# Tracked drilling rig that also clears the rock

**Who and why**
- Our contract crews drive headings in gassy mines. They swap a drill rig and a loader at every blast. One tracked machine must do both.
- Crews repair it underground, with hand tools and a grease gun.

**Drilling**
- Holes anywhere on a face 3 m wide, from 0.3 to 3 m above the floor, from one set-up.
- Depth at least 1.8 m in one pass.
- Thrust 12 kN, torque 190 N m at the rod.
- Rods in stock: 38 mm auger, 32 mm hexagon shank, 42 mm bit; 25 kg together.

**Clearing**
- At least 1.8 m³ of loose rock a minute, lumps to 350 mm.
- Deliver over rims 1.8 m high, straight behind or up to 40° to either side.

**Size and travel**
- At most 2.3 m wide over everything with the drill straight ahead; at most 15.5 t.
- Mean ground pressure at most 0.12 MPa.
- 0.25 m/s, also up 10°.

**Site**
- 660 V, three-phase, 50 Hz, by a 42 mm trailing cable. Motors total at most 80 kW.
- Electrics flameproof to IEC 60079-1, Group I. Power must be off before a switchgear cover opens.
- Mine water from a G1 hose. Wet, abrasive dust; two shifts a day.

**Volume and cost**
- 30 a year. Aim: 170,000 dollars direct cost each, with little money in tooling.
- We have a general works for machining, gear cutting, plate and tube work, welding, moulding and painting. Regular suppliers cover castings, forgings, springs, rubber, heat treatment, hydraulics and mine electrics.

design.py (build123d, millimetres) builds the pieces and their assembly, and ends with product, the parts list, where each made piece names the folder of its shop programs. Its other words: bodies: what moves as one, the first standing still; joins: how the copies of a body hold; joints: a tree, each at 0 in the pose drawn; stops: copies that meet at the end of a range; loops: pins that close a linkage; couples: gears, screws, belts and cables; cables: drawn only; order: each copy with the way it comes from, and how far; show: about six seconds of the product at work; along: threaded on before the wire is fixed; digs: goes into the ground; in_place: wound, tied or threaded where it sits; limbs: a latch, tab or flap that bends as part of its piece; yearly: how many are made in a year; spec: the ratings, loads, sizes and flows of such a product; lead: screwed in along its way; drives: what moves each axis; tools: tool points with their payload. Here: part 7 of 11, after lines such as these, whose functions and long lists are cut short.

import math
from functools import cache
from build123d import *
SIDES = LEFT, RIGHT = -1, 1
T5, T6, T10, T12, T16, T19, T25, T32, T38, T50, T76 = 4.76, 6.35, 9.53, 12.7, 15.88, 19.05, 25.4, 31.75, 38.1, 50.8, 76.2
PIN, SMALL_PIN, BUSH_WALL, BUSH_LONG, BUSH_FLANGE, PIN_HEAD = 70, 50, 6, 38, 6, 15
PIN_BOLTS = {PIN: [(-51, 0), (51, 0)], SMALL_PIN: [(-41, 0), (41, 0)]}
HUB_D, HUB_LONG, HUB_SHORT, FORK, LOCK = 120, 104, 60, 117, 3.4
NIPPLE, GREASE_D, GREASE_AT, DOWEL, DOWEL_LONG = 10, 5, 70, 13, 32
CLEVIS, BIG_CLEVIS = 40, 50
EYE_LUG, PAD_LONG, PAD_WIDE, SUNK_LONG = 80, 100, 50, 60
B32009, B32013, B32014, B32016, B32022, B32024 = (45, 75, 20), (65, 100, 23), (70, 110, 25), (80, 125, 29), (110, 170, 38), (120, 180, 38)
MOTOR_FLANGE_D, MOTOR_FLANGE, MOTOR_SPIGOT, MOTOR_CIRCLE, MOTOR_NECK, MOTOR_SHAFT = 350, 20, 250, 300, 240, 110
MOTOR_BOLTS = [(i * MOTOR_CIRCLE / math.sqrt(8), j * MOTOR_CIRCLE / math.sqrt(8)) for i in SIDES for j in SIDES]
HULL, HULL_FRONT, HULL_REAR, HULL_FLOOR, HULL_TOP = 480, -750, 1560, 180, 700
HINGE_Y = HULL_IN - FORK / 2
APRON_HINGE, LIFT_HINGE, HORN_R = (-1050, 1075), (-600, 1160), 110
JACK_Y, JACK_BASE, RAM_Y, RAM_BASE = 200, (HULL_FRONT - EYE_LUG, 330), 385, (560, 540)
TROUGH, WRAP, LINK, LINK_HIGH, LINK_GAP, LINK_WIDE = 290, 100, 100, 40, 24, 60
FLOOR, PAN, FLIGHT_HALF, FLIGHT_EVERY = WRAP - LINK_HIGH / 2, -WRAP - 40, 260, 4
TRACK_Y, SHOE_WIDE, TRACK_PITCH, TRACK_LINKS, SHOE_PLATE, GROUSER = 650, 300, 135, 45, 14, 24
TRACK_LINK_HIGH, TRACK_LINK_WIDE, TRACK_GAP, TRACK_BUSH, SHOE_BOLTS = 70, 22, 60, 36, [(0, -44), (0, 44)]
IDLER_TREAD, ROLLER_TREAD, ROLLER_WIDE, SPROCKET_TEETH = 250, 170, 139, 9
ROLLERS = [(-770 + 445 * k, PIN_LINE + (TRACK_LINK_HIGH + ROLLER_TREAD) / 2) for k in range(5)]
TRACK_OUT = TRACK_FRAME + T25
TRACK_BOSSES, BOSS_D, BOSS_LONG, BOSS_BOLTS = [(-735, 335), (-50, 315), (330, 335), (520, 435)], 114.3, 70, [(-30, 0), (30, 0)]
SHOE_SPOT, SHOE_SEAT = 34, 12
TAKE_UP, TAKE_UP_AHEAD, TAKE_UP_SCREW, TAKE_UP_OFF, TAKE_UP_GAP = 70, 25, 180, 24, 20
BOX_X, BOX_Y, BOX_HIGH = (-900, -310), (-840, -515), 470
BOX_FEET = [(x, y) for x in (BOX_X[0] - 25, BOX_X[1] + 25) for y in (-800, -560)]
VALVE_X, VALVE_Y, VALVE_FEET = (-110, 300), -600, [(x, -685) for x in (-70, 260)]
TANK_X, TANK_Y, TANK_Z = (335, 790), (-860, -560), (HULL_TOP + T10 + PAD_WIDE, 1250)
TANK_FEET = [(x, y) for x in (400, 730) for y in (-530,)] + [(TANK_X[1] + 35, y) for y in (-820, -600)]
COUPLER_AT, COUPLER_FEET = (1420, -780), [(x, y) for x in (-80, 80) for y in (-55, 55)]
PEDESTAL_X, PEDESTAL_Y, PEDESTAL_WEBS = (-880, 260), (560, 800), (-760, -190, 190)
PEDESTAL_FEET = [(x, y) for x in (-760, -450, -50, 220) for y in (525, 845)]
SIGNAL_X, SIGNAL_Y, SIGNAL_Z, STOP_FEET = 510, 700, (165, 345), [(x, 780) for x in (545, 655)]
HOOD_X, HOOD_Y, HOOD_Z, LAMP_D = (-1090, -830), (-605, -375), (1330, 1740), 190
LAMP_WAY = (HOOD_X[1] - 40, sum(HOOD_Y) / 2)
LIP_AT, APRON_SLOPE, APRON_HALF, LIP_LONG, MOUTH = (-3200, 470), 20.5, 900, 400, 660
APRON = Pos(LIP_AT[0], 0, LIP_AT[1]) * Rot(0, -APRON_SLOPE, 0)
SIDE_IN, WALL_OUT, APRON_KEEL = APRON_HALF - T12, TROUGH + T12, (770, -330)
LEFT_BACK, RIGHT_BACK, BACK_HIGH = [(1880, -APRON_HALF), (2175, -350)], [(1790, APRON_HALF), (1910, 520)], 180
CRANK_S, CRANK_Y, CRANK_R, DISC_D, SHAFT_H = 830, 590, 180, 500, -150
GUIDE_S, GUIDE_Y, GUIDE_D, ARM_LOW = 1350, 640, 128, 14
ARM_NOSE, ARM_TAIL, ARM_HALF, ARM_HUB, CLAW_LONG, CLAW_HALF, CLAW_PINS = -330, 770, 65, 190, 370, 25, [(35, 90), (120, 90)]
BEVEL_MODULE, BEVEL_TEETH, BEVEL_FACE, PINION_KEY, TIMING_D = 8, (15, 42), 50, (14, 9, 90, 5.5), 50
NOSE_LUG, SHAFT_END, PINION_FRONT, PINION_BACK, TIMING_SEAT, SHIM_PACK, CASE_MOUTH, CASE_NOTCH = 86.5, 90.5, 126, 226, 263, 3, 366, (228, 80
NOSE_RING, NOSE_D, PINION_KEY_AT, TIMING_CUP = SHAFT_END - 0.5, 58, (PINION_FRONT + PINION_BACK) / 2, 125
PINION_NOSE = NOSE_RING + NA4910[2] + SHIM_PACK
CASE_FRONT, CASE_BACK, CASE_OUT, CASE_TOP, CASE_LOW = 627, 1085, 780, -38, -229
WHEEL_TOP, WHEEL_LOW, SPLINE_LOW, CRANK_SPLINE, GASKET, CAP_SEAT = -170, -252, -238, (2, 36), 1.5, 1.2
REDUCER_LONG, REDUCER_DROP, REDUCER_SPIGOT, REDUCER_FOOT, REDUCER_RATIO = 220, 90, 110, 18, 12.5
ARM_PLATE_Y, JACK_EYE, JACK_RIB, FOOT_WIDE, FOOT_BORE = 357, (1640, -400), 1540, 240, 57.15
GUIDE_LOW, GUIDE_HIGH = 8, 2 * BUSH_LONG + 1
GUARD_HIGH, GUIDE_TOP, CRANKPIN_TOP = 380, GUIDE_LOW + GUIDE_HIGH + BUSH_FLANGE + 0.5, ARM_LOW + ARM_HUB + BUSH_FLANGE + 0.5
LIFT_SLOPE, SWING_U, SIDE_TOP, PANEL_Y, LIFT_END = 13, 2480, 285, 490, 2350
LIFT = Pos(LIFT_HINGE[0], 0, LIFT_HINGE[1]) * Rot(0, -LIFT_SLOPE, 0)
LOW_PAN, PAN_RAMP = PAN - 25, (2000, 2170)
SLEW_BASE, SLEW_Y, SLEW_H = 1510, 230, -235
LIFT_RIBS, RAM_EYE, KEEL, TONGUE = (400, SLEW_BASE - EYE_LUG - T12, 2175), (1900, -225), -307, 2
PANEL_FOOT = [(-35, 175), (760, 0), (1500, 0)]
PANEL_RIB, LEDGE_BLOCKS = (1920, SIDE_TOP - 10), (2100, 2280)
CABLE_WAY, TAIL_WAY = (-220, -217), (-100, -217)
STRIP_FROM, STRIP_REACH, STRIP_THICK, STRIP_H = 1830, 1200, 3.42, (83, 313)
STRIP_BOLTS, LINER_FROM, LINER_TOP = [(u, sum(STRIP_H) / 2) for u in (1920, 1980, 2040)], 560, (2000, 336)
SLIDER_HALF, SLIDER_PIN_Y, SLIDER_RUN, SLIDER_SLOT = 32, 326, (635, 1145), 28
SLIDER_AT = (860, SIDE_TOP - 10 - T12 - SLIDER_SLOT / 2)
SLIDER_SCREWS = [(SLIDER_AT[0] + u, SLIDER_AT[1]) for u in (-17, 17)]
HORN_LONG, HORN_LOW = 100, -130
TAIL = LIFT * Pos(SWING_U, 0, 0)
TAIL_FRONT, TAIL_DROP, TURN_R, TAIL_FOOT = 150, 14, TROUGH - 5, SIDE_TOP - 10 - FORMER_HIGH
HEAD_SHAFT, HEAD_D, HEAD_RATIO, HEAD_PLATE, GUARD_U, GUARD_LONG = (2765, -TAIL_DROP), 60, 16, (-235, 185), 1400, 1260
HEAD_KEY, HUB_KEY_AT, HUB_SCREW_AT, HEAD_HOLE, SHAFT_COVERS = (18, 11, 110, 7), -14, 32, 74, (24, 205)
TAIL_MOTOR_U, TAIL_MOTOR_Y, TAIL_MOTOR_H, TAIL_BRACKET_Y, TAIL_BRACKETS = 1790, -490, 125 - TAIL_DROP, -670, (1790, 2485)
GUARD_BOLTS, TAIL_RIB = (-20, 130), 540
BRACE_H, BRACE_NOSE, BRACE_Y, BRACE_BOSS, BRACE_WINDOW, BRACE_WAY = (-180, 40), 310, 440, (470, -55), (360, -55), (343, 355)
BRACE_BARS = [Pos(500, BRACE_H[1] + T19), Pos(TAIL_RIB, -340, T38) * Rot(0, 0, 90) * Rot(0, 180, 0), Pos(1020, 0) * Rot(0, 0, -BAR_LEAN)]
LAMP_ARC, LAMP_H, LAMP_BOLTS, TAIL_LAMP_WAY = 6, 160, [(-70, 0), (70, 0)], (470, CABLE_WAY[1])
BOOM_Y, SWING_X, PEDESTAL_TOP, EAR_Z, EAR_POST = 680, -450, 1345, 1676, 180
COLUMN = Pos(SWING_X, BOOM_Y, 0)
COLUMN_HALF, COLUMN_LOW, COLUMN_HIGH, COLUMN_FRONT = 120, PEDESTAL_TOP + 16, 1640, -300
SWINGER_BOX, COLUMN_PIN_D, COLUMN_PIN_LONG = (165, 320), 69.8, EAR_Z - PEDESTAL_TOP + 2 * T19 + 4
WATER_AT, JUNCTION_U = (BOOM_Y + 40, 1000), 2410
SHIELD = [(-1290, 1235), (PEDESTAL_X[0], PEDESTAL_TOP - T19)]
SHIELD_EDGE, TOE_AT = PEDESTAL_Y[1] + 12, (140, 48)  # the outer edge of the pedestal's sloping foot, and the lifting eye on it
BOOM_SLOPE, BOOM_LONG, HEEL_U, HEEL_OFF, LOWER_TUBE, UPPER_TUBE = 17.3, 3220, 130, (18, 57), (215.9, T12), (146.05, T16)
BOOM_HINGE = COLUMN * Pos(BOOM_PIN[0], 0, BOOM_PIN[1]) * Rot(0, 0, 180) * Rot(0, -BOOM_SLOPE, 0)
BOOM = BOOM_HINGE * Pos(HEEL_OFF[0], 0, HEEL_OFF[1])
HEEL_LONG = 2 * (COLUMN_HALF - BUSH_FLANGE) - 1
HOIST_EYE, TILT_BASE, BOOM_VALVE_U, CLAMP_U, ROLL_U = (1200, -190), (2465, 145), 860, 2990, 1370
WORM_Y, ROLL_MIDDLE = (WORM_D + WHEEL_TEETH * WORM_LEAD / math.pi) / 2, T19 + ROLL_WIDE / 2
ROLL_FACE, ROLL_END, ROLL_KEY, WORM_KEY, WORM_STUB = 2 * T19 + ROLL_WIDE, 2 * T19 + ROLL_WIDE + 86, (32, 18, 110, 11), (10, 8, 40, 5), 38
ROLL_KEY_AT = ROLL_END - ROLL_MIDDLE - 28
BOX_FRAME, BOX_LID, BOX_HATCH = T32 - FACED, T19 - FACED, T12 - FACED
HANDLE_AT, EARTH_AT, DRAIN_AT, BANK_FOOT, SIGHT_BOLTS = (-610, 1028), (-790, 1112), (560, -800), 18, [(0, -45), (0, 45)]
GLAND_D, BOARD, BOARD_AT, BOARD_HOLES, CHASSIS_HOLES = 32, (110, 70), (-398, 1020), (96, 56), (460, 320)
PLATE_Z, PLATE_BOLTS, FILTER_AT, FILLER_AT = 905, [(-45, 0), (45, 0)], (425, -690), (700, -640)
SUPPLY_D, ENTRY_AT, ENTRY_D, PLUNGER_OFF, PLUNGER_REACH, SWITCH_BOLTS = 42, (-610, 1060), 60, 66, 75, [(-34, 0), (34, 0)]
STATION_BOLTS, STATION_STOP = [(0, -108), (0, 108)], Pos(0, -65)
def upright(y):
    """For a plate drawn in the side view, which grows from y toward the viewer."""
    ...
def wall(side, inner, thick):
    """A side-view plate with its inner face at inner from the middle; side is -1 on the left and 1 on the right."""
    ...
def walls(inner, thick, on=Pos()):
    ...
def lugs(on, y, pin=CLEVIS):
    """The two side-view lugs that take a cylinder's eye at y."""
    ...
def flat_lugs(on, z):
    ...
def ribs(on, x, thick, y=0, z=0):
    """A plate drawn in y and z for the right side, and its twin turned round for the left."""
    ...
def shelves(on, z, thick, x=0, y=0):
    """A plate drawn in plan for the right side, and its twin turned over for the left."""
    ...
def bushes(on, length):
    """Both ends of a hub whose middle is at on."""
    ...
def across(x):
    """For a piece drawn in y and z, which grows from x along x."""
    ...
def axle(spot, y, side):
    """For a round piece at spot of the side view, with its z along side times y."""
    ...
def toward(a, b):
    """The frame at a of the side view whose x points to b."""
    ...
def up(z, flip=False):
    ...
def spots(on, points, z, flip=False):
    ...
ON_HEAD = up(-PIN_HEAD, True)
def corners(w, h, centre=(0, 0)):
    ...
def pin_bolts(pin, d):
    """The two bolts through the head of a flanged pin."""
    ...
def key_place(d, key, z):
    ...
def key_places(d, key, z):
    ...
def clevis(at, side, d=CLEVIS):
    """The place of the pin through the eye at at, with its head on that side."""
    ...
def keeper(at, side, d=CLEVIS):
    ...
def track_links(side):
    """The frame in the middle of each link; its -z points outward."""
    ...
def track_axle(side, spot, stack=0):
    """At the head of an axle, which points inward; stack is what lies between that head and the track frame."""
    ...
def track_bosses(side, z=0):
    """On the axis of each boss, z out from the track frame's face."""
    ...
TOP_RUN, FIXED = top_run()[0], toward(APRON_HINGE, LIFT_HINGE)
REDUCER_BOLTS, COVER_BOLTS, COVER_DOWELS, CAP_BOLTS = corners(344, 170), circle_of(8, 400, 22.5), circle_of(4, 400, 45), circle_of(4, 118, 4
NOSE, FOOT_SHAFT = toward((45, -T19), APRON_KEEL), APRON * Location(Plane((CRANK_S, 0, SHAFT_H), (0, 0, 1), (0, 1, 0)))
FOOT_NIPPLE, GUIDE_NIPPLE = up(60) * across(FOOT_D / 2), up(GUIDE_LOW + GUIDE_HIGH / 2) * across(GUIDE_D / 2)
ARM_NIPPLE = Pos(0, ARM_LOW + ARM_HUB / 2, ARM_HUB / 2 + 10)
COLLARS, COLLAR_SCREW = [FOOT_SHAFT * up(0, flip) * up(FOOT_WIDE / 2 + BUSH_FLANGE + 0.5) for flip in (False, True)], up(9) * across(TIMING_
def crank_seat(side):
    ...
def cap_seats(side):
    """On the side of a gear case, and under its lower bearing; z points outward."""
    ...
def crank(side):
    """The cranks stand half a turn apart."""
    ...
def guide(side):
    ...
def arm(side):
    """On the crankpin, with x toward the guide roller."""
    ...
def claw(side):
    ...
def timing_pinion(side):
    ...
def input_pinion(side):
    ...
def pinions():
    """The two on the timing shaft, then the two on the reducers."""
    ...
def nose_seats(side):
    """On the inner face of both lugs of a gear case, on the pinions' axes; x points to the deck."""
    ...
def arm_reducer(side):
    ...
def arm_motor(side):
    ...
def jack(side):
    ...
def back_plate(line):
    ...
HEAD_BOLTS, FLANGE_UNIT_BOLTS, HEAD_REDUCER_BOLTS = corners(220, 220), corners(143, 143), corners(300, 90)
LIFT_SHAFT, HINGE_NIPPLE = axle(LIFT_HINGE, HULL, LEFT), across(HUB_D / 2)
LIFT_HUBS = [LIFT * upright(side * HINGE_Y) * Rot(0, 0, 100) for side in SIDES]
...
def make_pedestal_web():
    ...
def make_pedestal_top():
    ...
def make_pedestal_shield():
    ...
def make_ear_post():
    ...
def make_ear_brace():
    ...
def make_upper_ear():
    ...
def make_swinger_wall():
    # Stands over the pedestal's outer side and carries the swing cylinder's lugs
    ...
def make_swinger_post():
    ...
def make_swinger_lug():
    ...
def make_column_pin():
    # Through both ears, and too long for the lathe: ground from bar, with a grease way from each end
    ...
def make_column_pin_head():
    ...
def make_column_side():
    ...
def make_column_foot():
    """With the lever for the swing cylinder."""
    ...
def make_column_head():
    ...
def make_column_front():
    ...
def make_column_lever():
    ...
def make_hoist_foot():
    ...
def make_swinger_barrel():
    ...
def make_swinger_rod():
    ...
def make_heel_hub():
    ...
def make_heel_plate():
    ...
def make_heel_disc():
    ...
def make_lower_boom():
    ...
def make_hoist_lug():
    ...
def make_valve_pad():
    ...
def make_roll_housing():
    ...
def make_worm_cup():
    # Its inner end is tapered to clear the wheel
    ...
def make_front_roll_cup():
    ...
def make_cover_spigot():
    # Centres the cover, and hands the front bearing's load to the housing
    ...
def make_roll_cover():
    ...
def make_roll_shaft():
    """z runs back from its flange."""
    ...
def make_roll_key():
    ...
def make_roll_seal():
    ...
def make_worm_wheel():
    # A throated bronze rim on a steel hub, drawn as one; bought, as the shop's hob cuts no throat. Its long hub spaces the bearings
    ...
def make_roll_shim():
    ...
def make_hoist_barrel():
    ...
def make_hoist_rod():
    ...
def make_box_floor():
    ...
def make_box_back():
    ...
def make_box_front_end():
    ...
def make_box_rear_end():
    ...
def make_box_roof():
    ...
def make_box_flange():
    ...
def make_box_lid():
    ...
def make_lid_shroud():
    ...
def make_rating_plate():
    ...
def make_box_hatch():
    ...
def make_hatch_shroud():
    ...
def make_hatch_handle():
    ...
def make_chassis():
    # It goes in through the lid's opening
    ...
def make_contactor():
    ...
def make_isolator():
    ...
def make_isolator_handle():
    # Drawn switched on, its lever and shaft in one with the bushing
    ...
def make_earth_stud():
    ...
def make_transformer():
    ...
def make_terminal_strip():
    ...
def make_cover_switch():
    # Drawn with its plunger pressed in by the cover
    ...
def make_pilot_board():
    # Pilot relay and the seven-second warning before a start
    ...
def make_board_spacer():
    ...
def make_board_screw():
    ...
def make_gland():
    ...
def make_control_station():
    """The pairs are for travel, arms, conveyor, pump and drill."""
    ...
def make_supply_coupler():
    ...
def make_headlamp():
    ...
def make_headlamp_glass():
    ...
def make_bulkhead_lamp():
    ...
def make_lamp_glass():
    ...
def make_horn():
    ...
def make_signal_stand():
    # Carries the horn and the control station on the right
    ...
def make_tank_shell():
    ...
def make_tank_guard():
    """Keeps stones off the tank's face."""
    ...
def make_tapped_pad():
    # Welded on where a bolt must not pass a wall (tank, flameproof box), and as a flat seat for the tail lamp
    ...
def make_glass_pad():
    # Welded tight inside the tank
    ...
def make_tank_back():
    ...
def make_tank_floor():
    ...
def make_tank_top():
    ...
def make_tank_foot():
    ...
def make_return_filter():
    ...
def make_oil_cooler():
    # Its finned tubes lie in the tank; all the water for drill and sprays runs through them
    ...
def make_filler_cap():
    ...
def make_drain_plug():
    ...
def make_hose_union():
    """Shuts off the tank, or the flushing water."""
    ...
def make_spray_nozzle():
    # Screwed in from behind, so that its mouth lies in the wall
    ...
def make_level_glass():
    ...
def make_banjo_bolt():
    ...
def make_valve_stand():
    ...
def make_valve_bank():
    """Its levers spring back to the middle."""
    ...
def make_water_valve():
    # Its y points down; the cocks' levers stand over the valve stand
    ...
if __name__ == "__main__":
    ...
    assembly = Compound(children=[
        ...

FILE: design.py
        *[at * make_bush_seal() for side in SIDES for spot in ROLLERS for at in bushes(axle(spot, side * TRACK_Y, side), ROLLER_WIDE)],  # Bush seal
        *[track_axle(side, spot) * make_roller_axle() for side in SIDES for spot in ROLLERS],  # Roller axle
        *[at * make_bolt(12, 30) for side in SIDES for spot in ROLLERS for at in pin_bolts(track_axle(side, spot), SMALL_PIN)],  # Bolt M12x30
        *[track_axle(side, spot) * ON_HEAD * make_grease_nipple() for side in SIDES for spot in ROLLERS],  # Grease nipple
        *[upright(side * TRACK_Y) * make_track_chain() for side in SIDES],  # Track chain
        *[link * up(-TRACK_LINK_HIGH / 2) * make_track_shoe() for side in SIDES for link in track_links(side)],  # Track shoe
        *[at * make_bolt(16, 35) for side in SIDES for link in track_links(side) for at in spots(link, SHOE_BOLTS, -TRACK_LINK_HIGH / 2 - SHOE_SEAT, True)],  # Bolt M16x35
        *[at * make_front_track_bracket() for at in walls(TRACK_Y + TRACK_OUT + BOSS_LONG, T12)],  # Front track bracket
        *[at * make_rear_track_bracket() for at in walls(TRACK_Y + TRACK_OUT + BOSS_LONG, T12)],  # Rear track bracket
        *[at * make_boss_cap() for side in SIDES for at in track_bosses(side, BOSS_LONG + T12)],  # Boss cap
        *[at * make_bolt(16, 45) for side in SIDES for boss in track_bosses(side) for at in spots(boss, BOSS_BOLTS, BOSS_LONG + 2 * T12)],  # Bolt M16x45
        # Apron
        APRON * up(-T19) * make_deck(),  # Deck
        APRON * up(-T19) * make_lip(),  # Lip
        *[at * make_apron_wall() for at in walls(TROUGH, T12, APRON)],  # Apron wall
        FOOT_RUN * up(FLOOR - T12) * make_apron_floor(),  # Apron floor
        FOOT_RUN * upright(TROUGH) * make_apron_pan(),  # Apron pan
        FOOT_RUN * upright(TROUGH) * make_boot(),  # Boot
        *[APRON * Pos(0, side * CRANK_Y, SHAFT_H) * across(CASE_BACK) * make_case_back() for side in SIDES],  # Case back
        *[at * make_case_top() for at in shelves(APRON, CASE_TOP - T16, T16, CRANK_S, CRANK_Y)],  # Case top
        *[crank_seat(side) * make_upper_cup() for side in SIDES],  # Upper cup
        *[at * make_bearing_lug() for side in SIDES for at in nose_seats(side)],  # Bearing lug
        *[APRON * axle((CRANK_S, SHAFT_H), side * TROUGH, side) * make_timing_cup() for side in SIDES],  # Timing cup
        *[guide(side) * make_guide_pin() for side in SIDES],  # Guide pin
        *[at * make_case_front() for at in ribs(APRON, CASE_FRONT, T12, CRANK_Y, SHAFT_H)],  # Case front
        *[at * make_case_side() for at in walls(CASE_OUT, T12, APRON)],  # Case side
        *[at * make_case_bottom() for at in shelves(APRON, CASE_LOW - T16, T16, CRANK_S, CRANK_Y)],  # Case bottom
        *[at * make_apron_side() for at in walls(SIDE_IN, T12, APRON)],  # Apron side
        APRON * NOSE * make_apron_sole(),  # Apron sole
        APRON * across(JACK_RIB) * make_jack_rib(),  # Jack rib
        *[at * make_hinge_arm() for at in walls(ARM_PLATE_Y, T19, APRON)],  # Hinge arm
        *[at * make_jack_lug() for side in SIDES for at in lugs(APRON, side * JACK_Y)],  # Jack lug
        *[at * make_hinge_hub() for at in APRON_HUBS],  # Hinge hub
        *[APRON * Pos(0, side * (APRON_HALF - T6 / 2), -T19 - GUARD_HIGH / 2) * Rot(90 + 90 * side, 0, 0) * up(-GUARD_HIGH / 2) * make_motor_guard() for side in SIDES],  # Motor guard
        back_plate(LEFT_BACK) * make_left_back_plate(),  # Left back plate
        back_plate(RIGHT_BACK) * make_right_back_plate(),  # Right back plate
        APRON * wall(LEFT, APRON_HALF, T10) * make_apron_wing(),  # Apron wing
        *[at * make_large_bush() for side in SIDES for at in bushes(axle(APRON_HINGE, side * HINGE_Y, side), HUB_LONG)],  # Large bush
        # Arm drive
        *[timing_pinion(side) * up(TIMING_SEAT) * make_inner_ring_22211() for side in SIDES],  # Inner ring 22211
        *[timing_pinion(side) * up(TIMING_SEAT) * make_outer_ring_22211() for side in SIDES],  # Outer ring 22211
        *[at * up(NOSE_RING - NOSE_LUG) * make_inner_ring_na4910() for side in SIDES for at in nose_seats(side)],  # Inner ring NA4910
        *[at * up(NOSE_RING - NOSE_LUG) * make_outer_ring_na4910() for side in SIDES for at in nose_seats(side)],  # Outer ring NA4910
        *[timing_pinion(side) * make_bevel_pinion() for side in SIDES],  # Bevel pinion
        FOOT_SHAFT * make_foot_roller(),  # Foot roller
        FOOT_SHAFT * FOOT_NIPPLE * up(-1) * make_grease_nipple(),  # Grease nipple
        *[at * make_foot_bush() for at in bushes(FOOT_SHAFT, FOOT_WIDE)],  # Foot bush
        *[at * make_bush_seal() for at in bushes(FOOT_SHAFT, FOOT_WIDE)],  # Bush seal
        *[at * make_shaft_collar() for at in COLLARS],  # Shaft collar
        FOOT_SHAFT * make_timing_shaft(),  # Timing shaft
        *[at * COLLAR_SCREW * up(12) * make_set_screw() for at in COLLARS],  # Set screw
        *[timing_pinion(side) * up(PINION_BACK + SHIM_PACK) * make_pinion_spacer() for side in SIDES],  # Pinion spacer
        *[cap_seats(side)[0] * make_cap_gasket() for side in SIDES],  # Cap gasket
        *[cap_seats(side)[0] * up(CAP_SEAT) * make_case_cap() for side in SIDES],  # Case cap
        *[at * make_bolt(8, 20) for side in SIDES for at in spots(cap_seats(side)[0], CAP_BOLTS, CAP_SEAT + T10)],  # Bolt M8x20
        *[cap_seats(side)[0] * up(CAP_SEAT + T10) * make_grease_nipple() for side in SIDES],  # Grease nipple
        *[input_pinion(side) * make_bevel_pinion() for side in SIDES],  # Bevel pinion
        *[arm_reducer(side) * make_arm_reducer() for side in SIDES],  # Arm reducer
        *[input_pinion(side) * make_arm_reducer_output() for side in SIDES],  # Arm reducer output
        *[arm_motor(side) * make_arm_reducer_input() for side in SIDES],  # Arm reducer input
        *[at * make_bolt(16, 35) for side in SIDES for at in spots(arm_reducer(side), REDUCER_BOLTS, REDUCER_FOOT)],  # Bolt M16x35
        *[on * at * make_pinion_key() for on in pinions() for at in key_places(TIMING_D, PINION_KEY, PINION_KEY_AT)],  # Pinion key
        *[on * up(z) * make_shim_pack() for z in (PINION_BACK, PINION_NOSE - SHIM_PACK) for on in pinions()],  # Shim pack
        *[on * up(NOSE_RING, True) * make_nose_washer() for on in pinions()],  # Nose washer
        *[on * up(NOSE_RING - T10, True) * make_bolt(12, 30) for on in pinions()],  # Bolt M12x30
        *[arm_motor(side) * make_motor() for side in SIDES],  # Motor
        *[arm_motor(side) * make_motor_rotor() for side in SIDES],  # Motor rotor
        *[at * make_bolt(16, 45) for side in SIDES for at in spots(arm_motor(side), MOTOR_BOLTS, -MOTOR_FLANGE, True)],  # Bolt M16x45
        *[crank_seat(side) * up(-45, True) * make_inner_ring_32016() for side in SIDES],  # Inner ring 32016
        *[crank_seat(side) * up(-45, True) * make_outer_ring_32016() for side in SIDES],  # Outer ring 32016
        *[crank_seat(side) * up(-45) * make_crank_shim() for side in SIDES],  # Crank shim
        *[crank_seat(side) * up(-34, True) * make_spindle_seal() for side in SIDES],  # Spindle seal
        *[crank(side) * up(-T32) * make_crank_disc() for side in SIDES],  # Crank disc
        *[crank(side) * up(0, True) * make_crank_spindle() for side in SIDES],  # Crank spindle
        *[crank(side) * Pos(CRANK_R, 0) * make_crankpin() for side in SIDES],  # Crankpin
        *[crank(side) * up(SHAFT_H, True) * make_bevel_wheel() for side in SIDES],  # Bevel wheel
        *[crank_seat(side) * up(WHEEL_LOW) * make_wheel_shim() for side in SIDES],  # Wheel shim
        *[crank_seat(side) * up(CASE_LOW - T16, True) * Rot(0, 0, -90 * (side < 0)) * make_case_cover() for side in SIDES],  # Case cover
        *[crank_seat(side) * up(WHEEL_LOW + 7, True) * make_lower_cup() for side in SIDES],  # Lower cup
        *[at * make_bolt(10, 25) for side in SIDES for at in spots(crank_seat(side), COVER_BOLTS, CASE_LOW - T16 - T12, True)],  # Bolt M10x25
        *[at * make_dowel() for side in SIDES for at in spots(crank_seat(side), COVER_DOWELS, CASE_LOW - DOWEL_LONG / 2)],  # Dowel
        *[crank_seat(side) * up(WHEEL_LOW, True) * make_inner_ring_32013() for side in SIDES],  # Inner ring 32013
        *[crank_seat(side) * up(WHEEL_LOW, True) * make_outer_ring_32013() for side in SIDES],  # Outer ring 32013
        *[crank(side) * up(WHEEL_LOW - B32013[2], True) * make_sunk_washer() for side in SIDES],  # Sunk washer
        *[crank(side) * up(WHEEL_LOW - B32013[2] - T10, True) * make_sunk_screw() for side in SIDES],  # Sunk screw
        *[cap_seats(side)[1] * make_cap_gasket() for side in SIDES],  # Cap gasket
        *[cap_seats(side)[1] * up(CAP_SEAT) * make_case_cap() for side in SIDES],  # Case cap
        *[at * make_bolt(8, 20) for side in SIDES for at in spots(cap_seats(side)[1], CAP_BOLTS, CAP_SEAT + T10)],  # Bolt M8x20
        *[cap_seats(side)[1] * up(CAP_SEAT + T10) * make_grease_nipple() for side in SIDES],  # Grease nipple
        # Gathering arms
        *[guide(side) * make_guide_roller() for side in SIDES],  # Guide roller
        *[guide(side) * GUIDE_NIPPLE * up(-1) * make_grease_nipple() for side in SIDES],  # Grease nipple
        *[at * make_small_bush() for side in SIDES for at in bushes(guide(side) * up(GUIDE_LOW + GUIDE_HIGH / 2), GUIDE_HIGH)],  # Small bush
        *[at * make_bush_seal() for side in SIDES for at in bushes(guide(side) * up(GUIDE_LOW + GUIDE_HIGH / 2), GUIDE_HIGH)],  # Bush seal
        *[guide(side) * up(GUIDE_TOP) * make_sunk_washer() for side in SIDES],  # Sunk washer
        *[guide(side) * up(GUIDE_TOP + T10) * make_sunk_screw() for side in SIDES],  # Sunk screw
        *[arm(side) * upright(0) * make_gathering_arm() for side in SIDES],  # Gathering arm
        *[arm(side) * make_arm_sleeve() for side in SIDES],  # Arm sleeve
        *[arm(side) * upright(0) * ARM_NIPPLE * up(-1) * make_grease_nipple() for side in SIDES],  # Grease nipple
        *[at * make_arm_cheek() for side in SIDES for at in walls(ARM_HALF, T16, arm(side))],  # Arm cheek
        *[at * make_large_bush() for side in SIDES for at in bushes(arm(side) * up(ARM_LOW + ARM_HUB / 2), ARM_HUB)],  # Large bush
        *[at * make_arm_seal() for side in SIDES for at in bushes(arm(side) * up(ARM_LOW + ARM_HUB / 2), ARM_HUB)],  # Arm seal
        *[claw(side) * make_claw() for side in SIDES],  # Claw
        *[at * make_claw_pin() for side in SIDES for at in spots(claw(side), CLAW_PINS, 0)],  # Claw pin
        *[crank(side) * Pos(CRANK_R, 0, CRANKPIN_TOP) * make_crankpin_cap() for side in SIDES],  # Crankpin cap
        *[crank(side) * Pos(CRANK_R, 0, CRANKPIN_TOP + T12) * make_lock_washer() for side in SIDES],  # Lock washer
        *[crank(side) * Pos(CRANK_R, 0, CRANKPIN_TOP + T12) * up(LOCK) * make_bolt(20, 40) for side in SIDES],  # Bolt M20x40
        *[axle(APRON_HINGE, side * HULL, -side) * make_hinge_pin() for side in SIDES],  # Hinge pin
        *[at * make_bolt(12, 30) for side in SIDES for at in pin_bolts(axle(APRON_HINGE, side * HULL, -side), PIN)],  # Bolt M12x30
        *[axle(APRON_HINGE, side * HULL, -side) * ON_HEAD * make_grease_nipple() for side in SIDES],  # Grease nipple
        *[jack(side)[0] * make_jack_barrel() for side in SIDES],  # Jack barrel
        *[jack(side)[1] * make_jack_rod() for side in SIDES],  # Jack rod
        *[clevis(jack(side)[0], side) * make_clevis_pin() for side in SIDES],  # Clevis pin
        *[keeper(jack(side)[0], side) * make_retaining_ring() for side in SIDES],  # Retaining ring
        *[clevis(jack(side)[1], -side) * make_clevis_pin() for side in SIDES],  # Clevis pin
        *[keeper(jack(side)[1], -side) * make_retaining_ring() for side in SIDES],  # Retaining ring
        # Lifting trough
        *[ram(side)[0] * make_ram_barrel() for side in SIDES],  # Ram barrel
        *[ram(side)[1] * make_ram_rod() for side in SIDES],  # Ram rod
        *[clevis(ram(side)[0], -side) * make_clevis_pin() for side in SIDES],  # Clevis pin
        *[keeper(ram(side)[0], -side) * make_retaining_ring() for side in SIDES],  # Retaining ring
        LIFT * upright(TROUGH) * make_lift_pan(),  # Lift pan
        *[at * make_lift_wall() for at in walls(TROUGH, T12, LIFT)],  # Lift wall
        *[at * make_former() for at in formers(LOW_PAN - T10, -1)],  # Former
        *[at * make_return_horn() for at in shelves(TAIL, HORN_LOW, T38)],  # Return horn
        TAIL * up(TONGUE) * make_lift_tongue(),  # Lift tongue
        LIFT * up(FLOOR - T12) * make_lift_floor(),  # Lift floor
        LIFT * upright(TROUGH) * Rot(0, 0, 90) * make_knuckle(),  # Knuckle
        LIFT * across(LIFT_RIBS[0]) * make_front_rib(),  # Front rib
        LIFT * across(LIFT_RIBS[1]) * make_middle_rib(),  # Middle rib
        LIFT * across(LIFT_RIBS[2]) * make_rear_rib(),  # Rear rib
        LIFT * upright(T19 / 2) * make_keel_web(),  # Keel web
        LIFT * upright(SLEW_Y + T19 / 2) * make_slew_brace(),  # Slew brace
        TAIL * up(KEEL - T38) * make_keel_plate(),  # Keel plate
        *[at * make_eye_lug() for at in flat_lugs(LIFT * Pos(LIFT_RIBS[1] + T12, SLEW_Y), SLEW_H)],  # Eye lug
        *[at * make_lift_arm() for at in walls(ARM_PLATE_Y, T19, LIFT)],  # Lift arm
        *[at * make_ram_lug() for side in SIDES for at in lugs(LIFT, side * RAM_Y)],  # Ram lug
        *[at * make_hinge_hub() for at in LIFT_HUBS],  # Hinge hub
        *[at * make_ledge() for at in shelves(LIFT, SIDE_TOP, T10, 0, TROUGH)],  # Ledge
        LIFT * wall(LEFT, PANEL_Y, T10) * make_left_panel(),  # Left panel
        LIFT * wall(RIGHT, PANEL_Y, T10) * make_right_panel(),  # Right panel
        LIFT * upright(-PANEL_Y - T10) * make_panel_flange(),  # Panel flange
        LIFT * wall(LEFT, PANEL_Y + T10, T12) * Pos(*PANEL_RIB) * Rot(0, 0, -LIFT_SLOPE) * make_panel_rib(),  # Panel rib
        *[LIFT * Pos(u, 0, SIDE_TOP + T10) * make_ledge_block() for u in LEDGE_BLOCKS],  # Ledge block
        LIFT * across(PANEL_FOOT[0][0]) * make_spill_shield(),  # Spill shield
        *[at * make_large_bush() for side in SIDES for at in bushes(axle(LIFT_HINGE, side * HINGE_Y, side), HUB_LONG)],  # Large bush
        *[LIFT * across(u + T12) * Pos(*CABLE_WAY) * make_large_grommet() for u in LIFT_RIBS[1:]],  # Large grommet
        SLEW_AT[0] * make_slew_barrel(),  # Slew barrel
        SLEW_AT[1] * make_slew_rod(),  # Slew rod
        clevis(SLEW_AT[0], RIGHT) * make_clevis_pin(),  # Clevis pin
        keeper(SLEW_AT[0], RIGHT) * make_retaining_ring(),  # Retaining ring
        # Tail
        TAIL * up(-TAIL_DROP) * upright(TROUGH) * make_tail_pan(),  # Tail pan
        *[at * make_tail_wall() for at in walls(TROUGH, T12, TAIL)],  # Tail wall
        *[at * make_former() for at in formers(TAIL_FOOT, 1)],  # Former
        TAIL * across(TAIL_FRONT) * make_tail_web(),  # Tail web
        flat_lugs(TAIL, SLEW_H)[1] * make_tail_lever(),  # Tail lever
        flat_lugs(TAIL, SLEW_H)[0] * make_tail_keel(),  # Tail keel
        TAIL * up(TONGUE - BUSH_FLANGE - 1 - (BUSH_LONG + T19) / 2) * make_tail_tongue(),  # Tail tongue
        *[at * make_pivot_hub() for at in TAIL_HUBS],  # Pivot hub
        TAIL * up(FLOOR - TAIL_DROP - T12) * make_tail_floor(),  # Tail floor
        *[at * make_tail_liner() for at in walls(TROUGH - T6, T6, TAIL)],  # Tail liner
        *[at * make_tail_rib() for at in ribs(TAIL, TAIL_RIB, T12, WALL_OUT)],  # Tail rib

        *[at * make_brace_shelf() for h in BRACE_H for at in shelves(TAIL, h, T19)],  # Brace shelf
        *[at * make_brace_cheek() for at in walls(BRACE_Y - 30, T12, TAIL)],  # Brace cheek
        *[at * Pos(*BRACE_BOSS) * make_brace_boss() for at in walls(BRACE_Y - 30 + T12, T25, TAIL)],  # Brace boss
        *[at * bar * make_brace_bar() for bar in BRACE_BARS for at in walls(WALL_OUT, T38, TAIL)],  # Brace bar
        *[at * make_tail_skid() for at in walls(WALL_OUT, T25, TAIL)],  # Tail skid
        *[head_take_up(side) * up(TAKE_UP_GAP) * make_screw_block() for side in SIDES],  # Screw block
        *[at * make_tail_rail() for at in shelves(TAIL, SIDE_TOP - 10 - T12, T12, 0, WALL_OUT)],  # Tail rail
        TAIL_DRIVE * across(TAIL_BRACKETS[0]) * make_motor_bracket(),  # Motor bracket
        TAIL_DRIVE * across(TAIL_BRACKETS[1]) * make_guard_bracket(),  # Guard bracket
        *[TAIL * up(h) * make_shaft_cover() for h in SHAFT_COVERS],  # Shaft cover
        *[at * make_large_bush() for at in TAIL_HUBS],  # Large bush
        TAIL * across(TAIL_FRONT + T12) * Pos(*TAIL_WAY) * make_large_grommet(),  # Large grommet
        TAIL * axle(TAIL_LAMP_WAY, -WALL_OUT, LEFT) * make_grommet(),  # Grommet
        # Conveyor drive
        *[at * make_take_up_plate() for at in walls(WALL_OUT, T19, HEAD_RUN)],  # Take-up plate
        *[head_take_up(side) * Pos(0, 2, -T12) * make_flat_pad() for side in SIDES],  # Flat pad
        *[at * make_large_slot_washer() for side in SIDES for at in spots(head_seat(side), HEAD_BOLTS, 0)],  # Large slot washer
        *[at * make_bolt(16, 35) for side in SIDES for at in spots(head_seat(side), HEAD_BOLTS, LOCK)],  # Bolt M16x35
        *[head_take_up(side) * Pos(0, TAKE_UP_OFF, TAKE_UP_SCREW) * make_bolt(20, TAKE_UP_SCREW) for side in SIDES],  # Bolt M20x180
        *[head_take_up(side) * Pos(0, TAKE_UP_OFF, TAKE_UP_GAP + T25) * make_lock_nut() for side in SIDES],  # Lock nut
        HEAD_AXIS * make_head_hub(),  # Head hub
        HEAD_AXIS * up(-T19 / 2) * make_head_sprocket(),  # Head sprocket
        HEAD_AXIS * make_head_shaft(),  # Head shaft
        *[HEAD_AXIS * key_place(HEAD_D, HEAD_KEY, z) * make_head_key() for z in (HUB_KEY_AT, HEAD_KEY_AT)],  # Head key
        HEAD_AXIS * HUB_SCREW * up(12) * make_set_screw(),  # Set screw
        head_seat(RIGHT) * make_flange_unit(),  # Flange unit
        head_seat(RIGHT) * make_flange_unit_insert(),  # Flange unit insert
        *[at * make_bolt(16, 35) for at in spots(head_seat(RIGHT), FLANGE_UNIT_BOLTS, 18)],  # Bolt M16x35
        head_seat(LEFT) * make_head_reducer(),  # Head reducer
        head_seat(LEFT) * make_head_reducer_output(),  # Head reducer output
        TAIL_MOTOR * make_head_reducer_input(),  # Head reducer input
        *[at * make_bolt(16, 35) for at in spots(head_seat(LEFT), HEAD_REDUCER_BOLTS, REDUCER_FOOT)],  # Bolt M16x35
        *[head_seat(side) * set_screw(side) * up(12) * make_set_screw() for side in SIDES],  # Set screw
        TAIL_MOTOR * make_shaft_coupling(),  # Shaft coupling
        TAIL_MOTOR * make_drive_shaft(),  # Drive shaft
        TAIL_MOTOR * make_slip_clutch(),  # Slip clutch
        *[TAIL_MOTOR * up(z) * Rot(90, 0, 0) * make_cross_pin() for z in SHAFT_PINS],  # Cross pin
        SLEEVE_SEAT * make_coupling_sleeve(),  # Coupling sleeve
        *[SLEEVE_SEAT * at * make_bolt(6, 12) for at in SLEEVE_BOLTS],  # Bolt M6x12
        TAIL_MOTOR * make_conveyor_motor(),  # Conveyor motor
        TAIL_MOTOR * make_fan_grille(),  # Fan grille
        TAIL_MOTOR * make_motor_rotor(),  # Motor rotor
        *[at * make_bolt(16, 35) for at in spots(TAIL_MOTOR, MOTOR_BOLTS, -MOTOR_FLANGE, True)],  # Bolt M16x35
        TAIL * across(GUARD_U) * make_drive_guard(),  # Drive guard
        *[TAIL * axle((u + T19 / 2, h), TAIL_BRACKET_Y - T6, LEFT) * make_bolt(10, 25) for u in TAIL_BRACKETS for h in GUARD_BOLTS],  # Bolt M10x25
        *[at * make_tapped_pad() for at in spots(LAMP_PAD, LAMP_BOLTS, 0)],  # Tapped pad
        TAIL_LAMP_SEAT * make_bulkhead_lamp(),  # Bulkhead lamp
        TAIL_LAMP_SEAT * make_lamp_glass(),  # Lamp glass
        *[at * make_bolt(8, 20) for at in spots(TAIL_LAMP_SEAT, LAMP_BOLTS, 8)],  # Bolt M8x20
        # Pins and cylinders of the conveyor
        *[at * make_pivot_pin() for at in TAIL_PINS],  # Pivot pin
        *[at * make_bolt(12, 30) for at in pin_bolts(TAIL_PINS[0], PIN)],  # Bolt M12x30
        *[pin * ON_HEAD * make_grease_nipple() for pin in TAIL_PINS],  # Grease nipple
        TAIL * up(FLOOR - 0.5) * make_pivot_cover(),  # Pivot cover
        *[at * make_sunk_screw() for at in spots(TAIL, PIN_BOLTS[PIN], FLOOR - 0.5)],  # Sunk screw
        clevis(SLEW_AT[1], RIGHT) * make_clevis_pin(),  # Clevis pin
        keeper(SLEW_AT[1], RIGHT) * make_retaining_ring(),  # Retaining ring
        *[at * make_side_strip() for at in STRIPS],  # Side strip
        *[at * up(STRIP_THICK) * make_strip_packing() for at in STRIPS],  # Strip packing
        *[LIFT * axle(spot, side * (TROUGH - T6 - STRIP_THICK), -side) * make_bolt(10, 25) for side in SIDES for spot in STRIP_BOLTS],  # Bolt M10x25
        *[at * make_strip_slider() for at in shelves(TAIL, SLIDER_AT[1] - T25 / 2, T25, SLIDER_AT[0], SLIDER_PIN_Y)],  # Strip slider
        *[at * make_dowel() for at in SLIDER_PINS],  # Dowel
        *[TAIL * axle(spot, side * (TROUGH - T6 - STRIP_THICK), -side) * make_bolt(10, 25) for side in SIDES for spot in SLIDER_SCREWS],  # Bolt M10x25
        LIFT_SHAFT * make_lift_shaft(),  # Lift shaft
        LIFT_SHAFT * up(-T16) * make_column_pin_head(),  # Column pin head
        *[at * make_bolt(12, 30) for at in spots(LIFT_SHAFT, PIN_BOLTS[PIN], -T16, True)],  # Bolt M12x30
        *[at * HINGE_NIPPLE * up(-1) * make_grease_nipple() for at in LIFT_HUBS],  # Grease nipple
        *[clevis(ram(side)[1], side) * make_clevis_pin() for side in SIDES],  # Clevis pin
        *[keeper(ram(side)[1], side) * make_retaining_ring() for side in SIDES],  # Retaining ring
        # Conveyor chain
        FOOT_RUN * upright(0) * make_foot_chain(),  # Foot chain
        straight_run(FIXED, SHORT_START[WRAP], SHORT_CHAIN, WRAP) * upright(0) * make_short_chain(),  # Short chain
        straight_run(FIXED, SHORT_START[-WRAP], SHORT_CHAIN, -WRAP) * upright(0) * make_short_chain(),  # Short chain
        straight_run(LIFT, LONG_START, LONG_CHAIN, WRAP) * upright(0) * make_long_chain(),  # Long chain
        straight_run(LIFT, LONG_START, LONG_CHAIN, -WRAP) * upright(0) * make_long_chain(),  # Long chain
        HEAD_RUN * upright(0) * make_tail_chain(),  # Tail chain
        # Flameproof box
        up(HULL_TOP) * make_box_floor(),  # Box floor
        upright(BOX_Y[1]) * make_box_back(),  # Box back
        *[at * make_tapped_pad() for at in spots(CHASSIS, corners(*CHASSIS_HOLES), -T19)],  # Tapped pad
        across(BOX_X[0]) * make_box_front_end(),  # Box front end
        across(BOX_X[1] - T12) * make_box_rear_end(),  # Box rear end
        EARTH_STUD * make_earth_stud(),  # Earth stud
        ENTRY * make_supply_entry(),  # Supply entry
        up(BOX_TOP - BOX_FRAME) * make_box_roof(),  # Box roof
        upright(BOX_Y[0]) * make_box_flange(),  # Box flange
        CHASSIS * make_chassis(),  # Chassis
        *[at * make_contactor() for at in CONTACTORS],  # Contactor
        ISOLATOR * make_isolator(),  # Isolator
        TRANSFORMER * make_transformer(),  # Transformer
        TERMINALS * make_terminal_strip(),  # Terminal strip
        *[at * make_bolt(6, 12) for at in DEVICE_BOLTS],  # Bolt M6x12
        *[at * make_board_spacer() for at in spots(BOARD_SEAT, corners(*BOARD_HOLES), 0)],  # Board spacer
        BOARD_SEAT * up(15) * make_pilot_board(),  # Pilot board
        *[at * make_board_screw() for at in spots(BOARD_SEAT, corners(*BOARD_HOLES), 16.6)],  # Board screw
        *[at * make_bolt(8, 20) for at in spots(CHASSIS, corners(*CHASSIS_HOLES), T6)],  # Bolt M8x20
        HANDLE * make_isolator_handle(),  # Isolator handle
        *[at * make_cover_switch() for at in COVER_SWITCHES],  # Cover switch
        *[at * make_bolt(6, 12) for switch in COVER_SWITCHES for at in spots(switch, SWITCH_BOLTS, 4)],  # Bolt M6x12
        *[at * make_gland() for at in spots(across(BOX_X[1]), GLANDS, 0) + spots(across(BOX_X[0]), FRONT_GLANDS, 0, True)],  # Gland
        BOX_FACE * make_box_lid(),  # Box lid
        BOX_FACE * up(BOX_LID) * make_lid_shroud(),  # Lid shroud
        *[at * make_bolt(12, 35) for at in spots(BOX_FACE, LID_BOLTS, BOX_LID)],  # Bolt M12x35
        RATING_PLATE * make_rating_plate(),  # Rating plate
        *[at * make_bolt(6, 12) for at in spots(RATING_PLATE, PLATE_BOLTS, 1.9)],  # Bolt M6x12
        up(BOX_TOP) * make_box_hatch(),  # Box hatch
        up(BOX_TOP + BOX_HATCH) * make_hatch_shroud(),  # Hatch shroud
        Pos(BOX_MIDDLE[0], 0, BOX_TOP + BOX_HATCH) * upright(sum(BOX_Y) / 2) * make_hatch_handle(),  # Hatch handle
        *[at * make_bolt(12, 30) for at in spots(Pos(), HATCH_BOLTS, BOX_TOP + BOX_HATCH)],  # Bolt M12x30
        *[at * make_bolt(16, 35) for at in spots(Pos(), BOX_FEET, HULL_TOP + T12)],  # Bolt M16x35
        # Tank and valves
        up(HULL_TOP) * make_tank_foot(),  # Tank foot
        upright(TANK_Y[1]) * make_tank_back(),  # Tank back
        *[across(x) * Pos(TANK_Y[0] + 90, HULL_TOP + T10) * make_flat_pad() for x in (TANK_X[0] + 20, TANK_X[1] - 20 - T12)],  # Flat pad
        up(TANK_Z[0]) * make_tank_floor(),  # Tank floor
        up(TANK_Z[0] + T10) * make_tank_shell(),  # Tank shell
        LEVEL_GLASS * up(-T6 - T12) * make_glass_pad(),  # Glass pad
        up(TANK_Z[1] - T10) * make_tank_top(),  # Tank top
        axle(SUCTION_AT, TANK_Y[1], RIGHT) * make_hose_union(),  # Hose union
        COOLER * make_oil_cooler(),  # Oil cooler
        Pos(*FILTER_AT, TANK_Z[1]) * make_return_filter(),  # Return filter
        *[at * make_bolt(8, 20) for at in spots(Pos(*FILTER_AT), FILTER_BOLTS, TANK_Z[1] + 12)],  # Bolt M8x20
        Pos(*FILLER_AT, TANK_Z[1]) * make_filler_cap(),  # Filler cap
        LEVEL_GLASS * make_level_glass(),  # Level glass
        *[at * make_banjo_bolt() for at in spots(LEVEL_GLASS, SIGHT_BOLTS, 16)],  # Banjo bolt
        *[at * make_tapped_pad() for at in spots(TANK_FACE, TANK_SCREWS, 0)],  # Tapped pad
        TANK_FACE * up(T19) * make_tank_guard(),  # Tank guard
        *[at * make_bolt(8, 20) for at in spots(TANK_FACE, TANK_SCREWS, T19 + T5)],  # Bolt M8x20
        Pos(*DRAIN_AT) * up(TANK_Z[0], True) * make_drain_plug(),  # Drain plug
        *[at * make_bolt(16, 35) for at in spots(Pos(), TANK_FEET, HULL_TOP + T10)],  # Bolt M16x35
        across(VALVE_X[0]) * make_valve_stand(),  # Valve stand
        *[at * make_bolt(16, 35) for at in spots(Pos(), VALVE_FEET, HULL_TOP + T12)],  # Bolt M16x35
        *[at * make_valve_bank() for at in VALVE_BANKS],  # Valve bank
        *[at * make_bolt(12, 30) for bank in VALVE_BANKS for at in spots(bank, BANK_BOLTS, BANK_FOOT)],  # Bolt M12x30
        STATION * make_control_station(),  # Control station
        STATION * STATION_STOP * make_stop_button(),  # Stop button
        WATER_VALVE * make_water_valve(),  # Water valve
        *[at * make_bolt(8, 20) for at in spots(STATION, STATION_BOLTS, 8) + spots(WATER_VALVE, STOP_BOLTS, 8)],  # Bolt M8x20
        # Supply, lamp and signals
        Pos(*COUPLER_AT, HULL_TOP) * make_supply_coupler(),  # Supply coupler
        *[at * make_bolt(12, 30) for at in spots(Pos(*COUPLER_AT), COUPLER_FEET, HULL_TOP + 12)],  # Bolt M12x30
        Pos(*LAMP_WAY, HOOD_Z[0]) * make_grommet(),  # Grommet
        LAMP * make_headlamp(),  # Headlamp
        LAMP * Pos(-120, 0, 250) * Rot(0, -90, 0) * make_headlamp_glass(),  # Headlamp glass
        *[at * make_bolt(10, 25) for at in spots(LAMP, [(0, -55), (0, 55)], 10)],  # Bolt M10x25
        across(SIGNAL_X) * make_signal_stand(),  # Signal stand
        *[at * make_bolt(12, 30) for at in spots(Pos(), STOP_FEET, HULL_TOP + T10)],  # Bolt M12x30
        signal(SIGNAL_Z[0]) * make_control_station(),  # Control station
        signal(SIGNAL_Z[0]) * STATION_STOP * make_stop_button(),  # Stop button
        signal(SIGNAL_Z[1]) * make_horn(),  # Horn
        *[at * make_bolt(8, 20) for z, bolts in zip(SIGNAL_Z, (STATION_BOLTS, STOP_BOLTS)) for at in spots(signal(z), bolts, 8)],  # Bolt M8x20
        *[at * make_spray_nozzle() for at in SPRAYS],  # Spray nozzle
        # Pedestal and column
        up(HULL_TOP) * make_pedestal_foot(),  # Pedestal foot
        *[across(x) * make_pedestal_web() for x in PEDESTAL_WEBS],  # Pedestal web
        across(PEDESTAL_WEBS[2] + T19) * Pos(*WATER_AT) * make_hose_union(),  # Hose union
        *[at * make_pedestal_side() for at in [upright(PEDESTAL_Y[0] + T19), upright(PEDESTAL_Y[1])]],  # Pedestal side
        up(PEDESTAL_TOP - T19) * make_pedestal_top(),  # Pedestal top
        toward(*SHIELD) * make_pedestal_shield(),  # Pedestal shield
        toward(*SHIELD) * Pos(TOE_AT[0], 0, TOE_AT[1] - EYE_LUG) * upright(SHIELD_EDGE + T19) * Rot(0, 0, 90) * make_eye_lug(),  # Eye lug
        COLUMN * across(EAR_POST) * make_ear_post(),  # Ear post
        *[at * make_ear_brace() for at in walls(65, T19, COLUMN)],  # Ear brace
        COLUMN * up(EAR_Z) * make_upper_ear(),  # Upper ear
        upright(PEDESTAL_Y[1]) * make_swinger_wall(),  # Swinger wall
        *[at * make_swinger_post() for at in [across(SWINGER_BOX[0]), across(SWINGER_BOX[1] - T19)]],  # Swinger post
        *[at * make_swinger_lug() for at in flat_lugs(Pos(), SWINGER_Z)],  # Swinger lug
        COLUMN * up(COLUMN_LOW) * make_column_foot(),  # Column foot
        *[at * make_column_side() for at in walls(COLUMN_HALF, T19, COLUMN)],  # Column side
        COLUMN * across(COLUMN_FRONT - T19) * make_column_front(),  # Column front
        COLUMN * up(COLUMN_HIGH) * make_column_head(),  # Column head
        *[at * make_pivot_hub() for at in COLUMN_HUBS],  # Pivot hub
        flat_lugs(COLUMN, SWINGER_Z)[1] * make_column_lever(),  # Column lever
        *[at * make_hoist_foot() for at in lugs(COLUMN, 0, BIG_CLEVIS)],  # Hoist foot
        *[at * make_large_bush() for at in COLUMN_HUBS],  # Large bush
        COLUMN_PIN * make_column_pin(),  # Column pin
        COLUMN_PIN * up(-T16) * make_column_pin_head(),  # Column pin head
        *[at * make_grease_nipple() for at in [COLUMN_PIN * up(-T16, True), COLUMN_PIN * up(COLUMN_PIN_LONG)]],  # Grease nipple
        *[at * make_bolt(12, 30) for at in spots(COLUMN_PIN, PIN_BOLTS[PIN], -T16, True)],  # Bolt M12x30
        SWINGER_AT[0] * make_swinger_barrel(),  # Swinger barrel
        SWINGER_AT[1] * make_swinger_rod(),  # Swinger rod
        clevis(SWINGER_AT[0], RIGHT) * make_clevis_pin(),  # Clevis pin
        keeper(SWINGER_AT[0], RIGHT) * make_retaining_ring(),  # Retaining ring
        clevis(SWINGER_AT[1], RIGHT) * make_clevis_pin(),  # Clevis pin
        keeper(SWINGER_AT[1], RIGHT) * make_retaining_ring(),  # Retaining ring
        *[at * make_bolt(20, 40) for at in spots(Pos(), PEDESTAL_FEET, HULL_TOP + T19)],  # Bolt M20x40
        HOIST_AT[0] * make_hoist_barrel(),  # Hoist barrel
        HOIST_AT[1] * make_hoist_rod(),  # Hoist rod
        clevis(HOIST_AT[1], RIGHT, BIG_CLEVIS) * make_large_clevis_pin(),  # Large clevis pin
        keeper(HOIST_AT[1], RIGHT, BIG_CLEVIS) * make_large_retaining_ring(),  # Large retaining ring

        # Lower boom and roll gear
        BOOM * across(HEEL_U + T19) * make_lower_boom(),  # Lower boom
        BOOM * across(HEEL_U) * make_heel_disc(),  # Heel disc
        *[at * make_heel_plate() for at in walls(50, T19, BOOM_HINGE)],  # Heel plate
        BOOM_HINGE * upright(0) * make_heel_hub(),  # Heel hub
        ROLL * make_roll_housing(),  # Roll housing
        *[at * make_hoist_lug() for at in lugs(BOOM, 0, BIG_CLEVIS)],  # Hoist lug
        BOOM * Pos(BOOM_VALVE_U, 0, LOWER_TUBE[0] / 2) * make_valve_pad(),  # Valve pad
        *[at * make_worm_cup() for at in [WORM, WORM * up(0, True)]],  # Worm cup
        *[at * make_large_bush() for at in bushes(BOOM_HINGE * upright(0), HEEL_LONG)],  # Large bush
        ROLL * ROLL_NIPPLE * make_grease_nipple(),  # Grease nipple
        ROLL * up(ROLL_FACE) * make_roll_cover(),  # Roll cover
        ROLL * up(ROLL_FACE, True) * make_front_roll_cup(),  # Front roll cup
        ROLL * up(ROLL_FACE - T16) * make_cover_spigot(),  # Cover spigot
        ROLL * up(ROLL_FACE + 44) * make_roll_seal(),  # Roll seal
        ROLL * up(ROLL_FACE + 2) * make_inner_ring_32024(),  # Inner ring 32024
        ROLL * up(ROLL_FACE + 2) * make_outer_ring_32024(),  # Outer ring 32024
        ROLL_SHAFT * make_roll_shaft(),  # Roll shaft
        *[ROLL_SHAFT * at * make_roll_key() for at in key_places(B32024[0], ROLL_KEY, ROLL_KEY_AT)],  # Roll key
        ROLL_SHAFT * up(ROLL_END - ROLL_MIDDLE) * make_worm_wheel(),  # Worm wheel
        ROLL * up(T19 + 3 + B32022[2]) * make_roll_shim(),  # Roll shim
        ROLL * up(T19 + 3) * make_inner_ring_32022(),  # Inner ring 32022
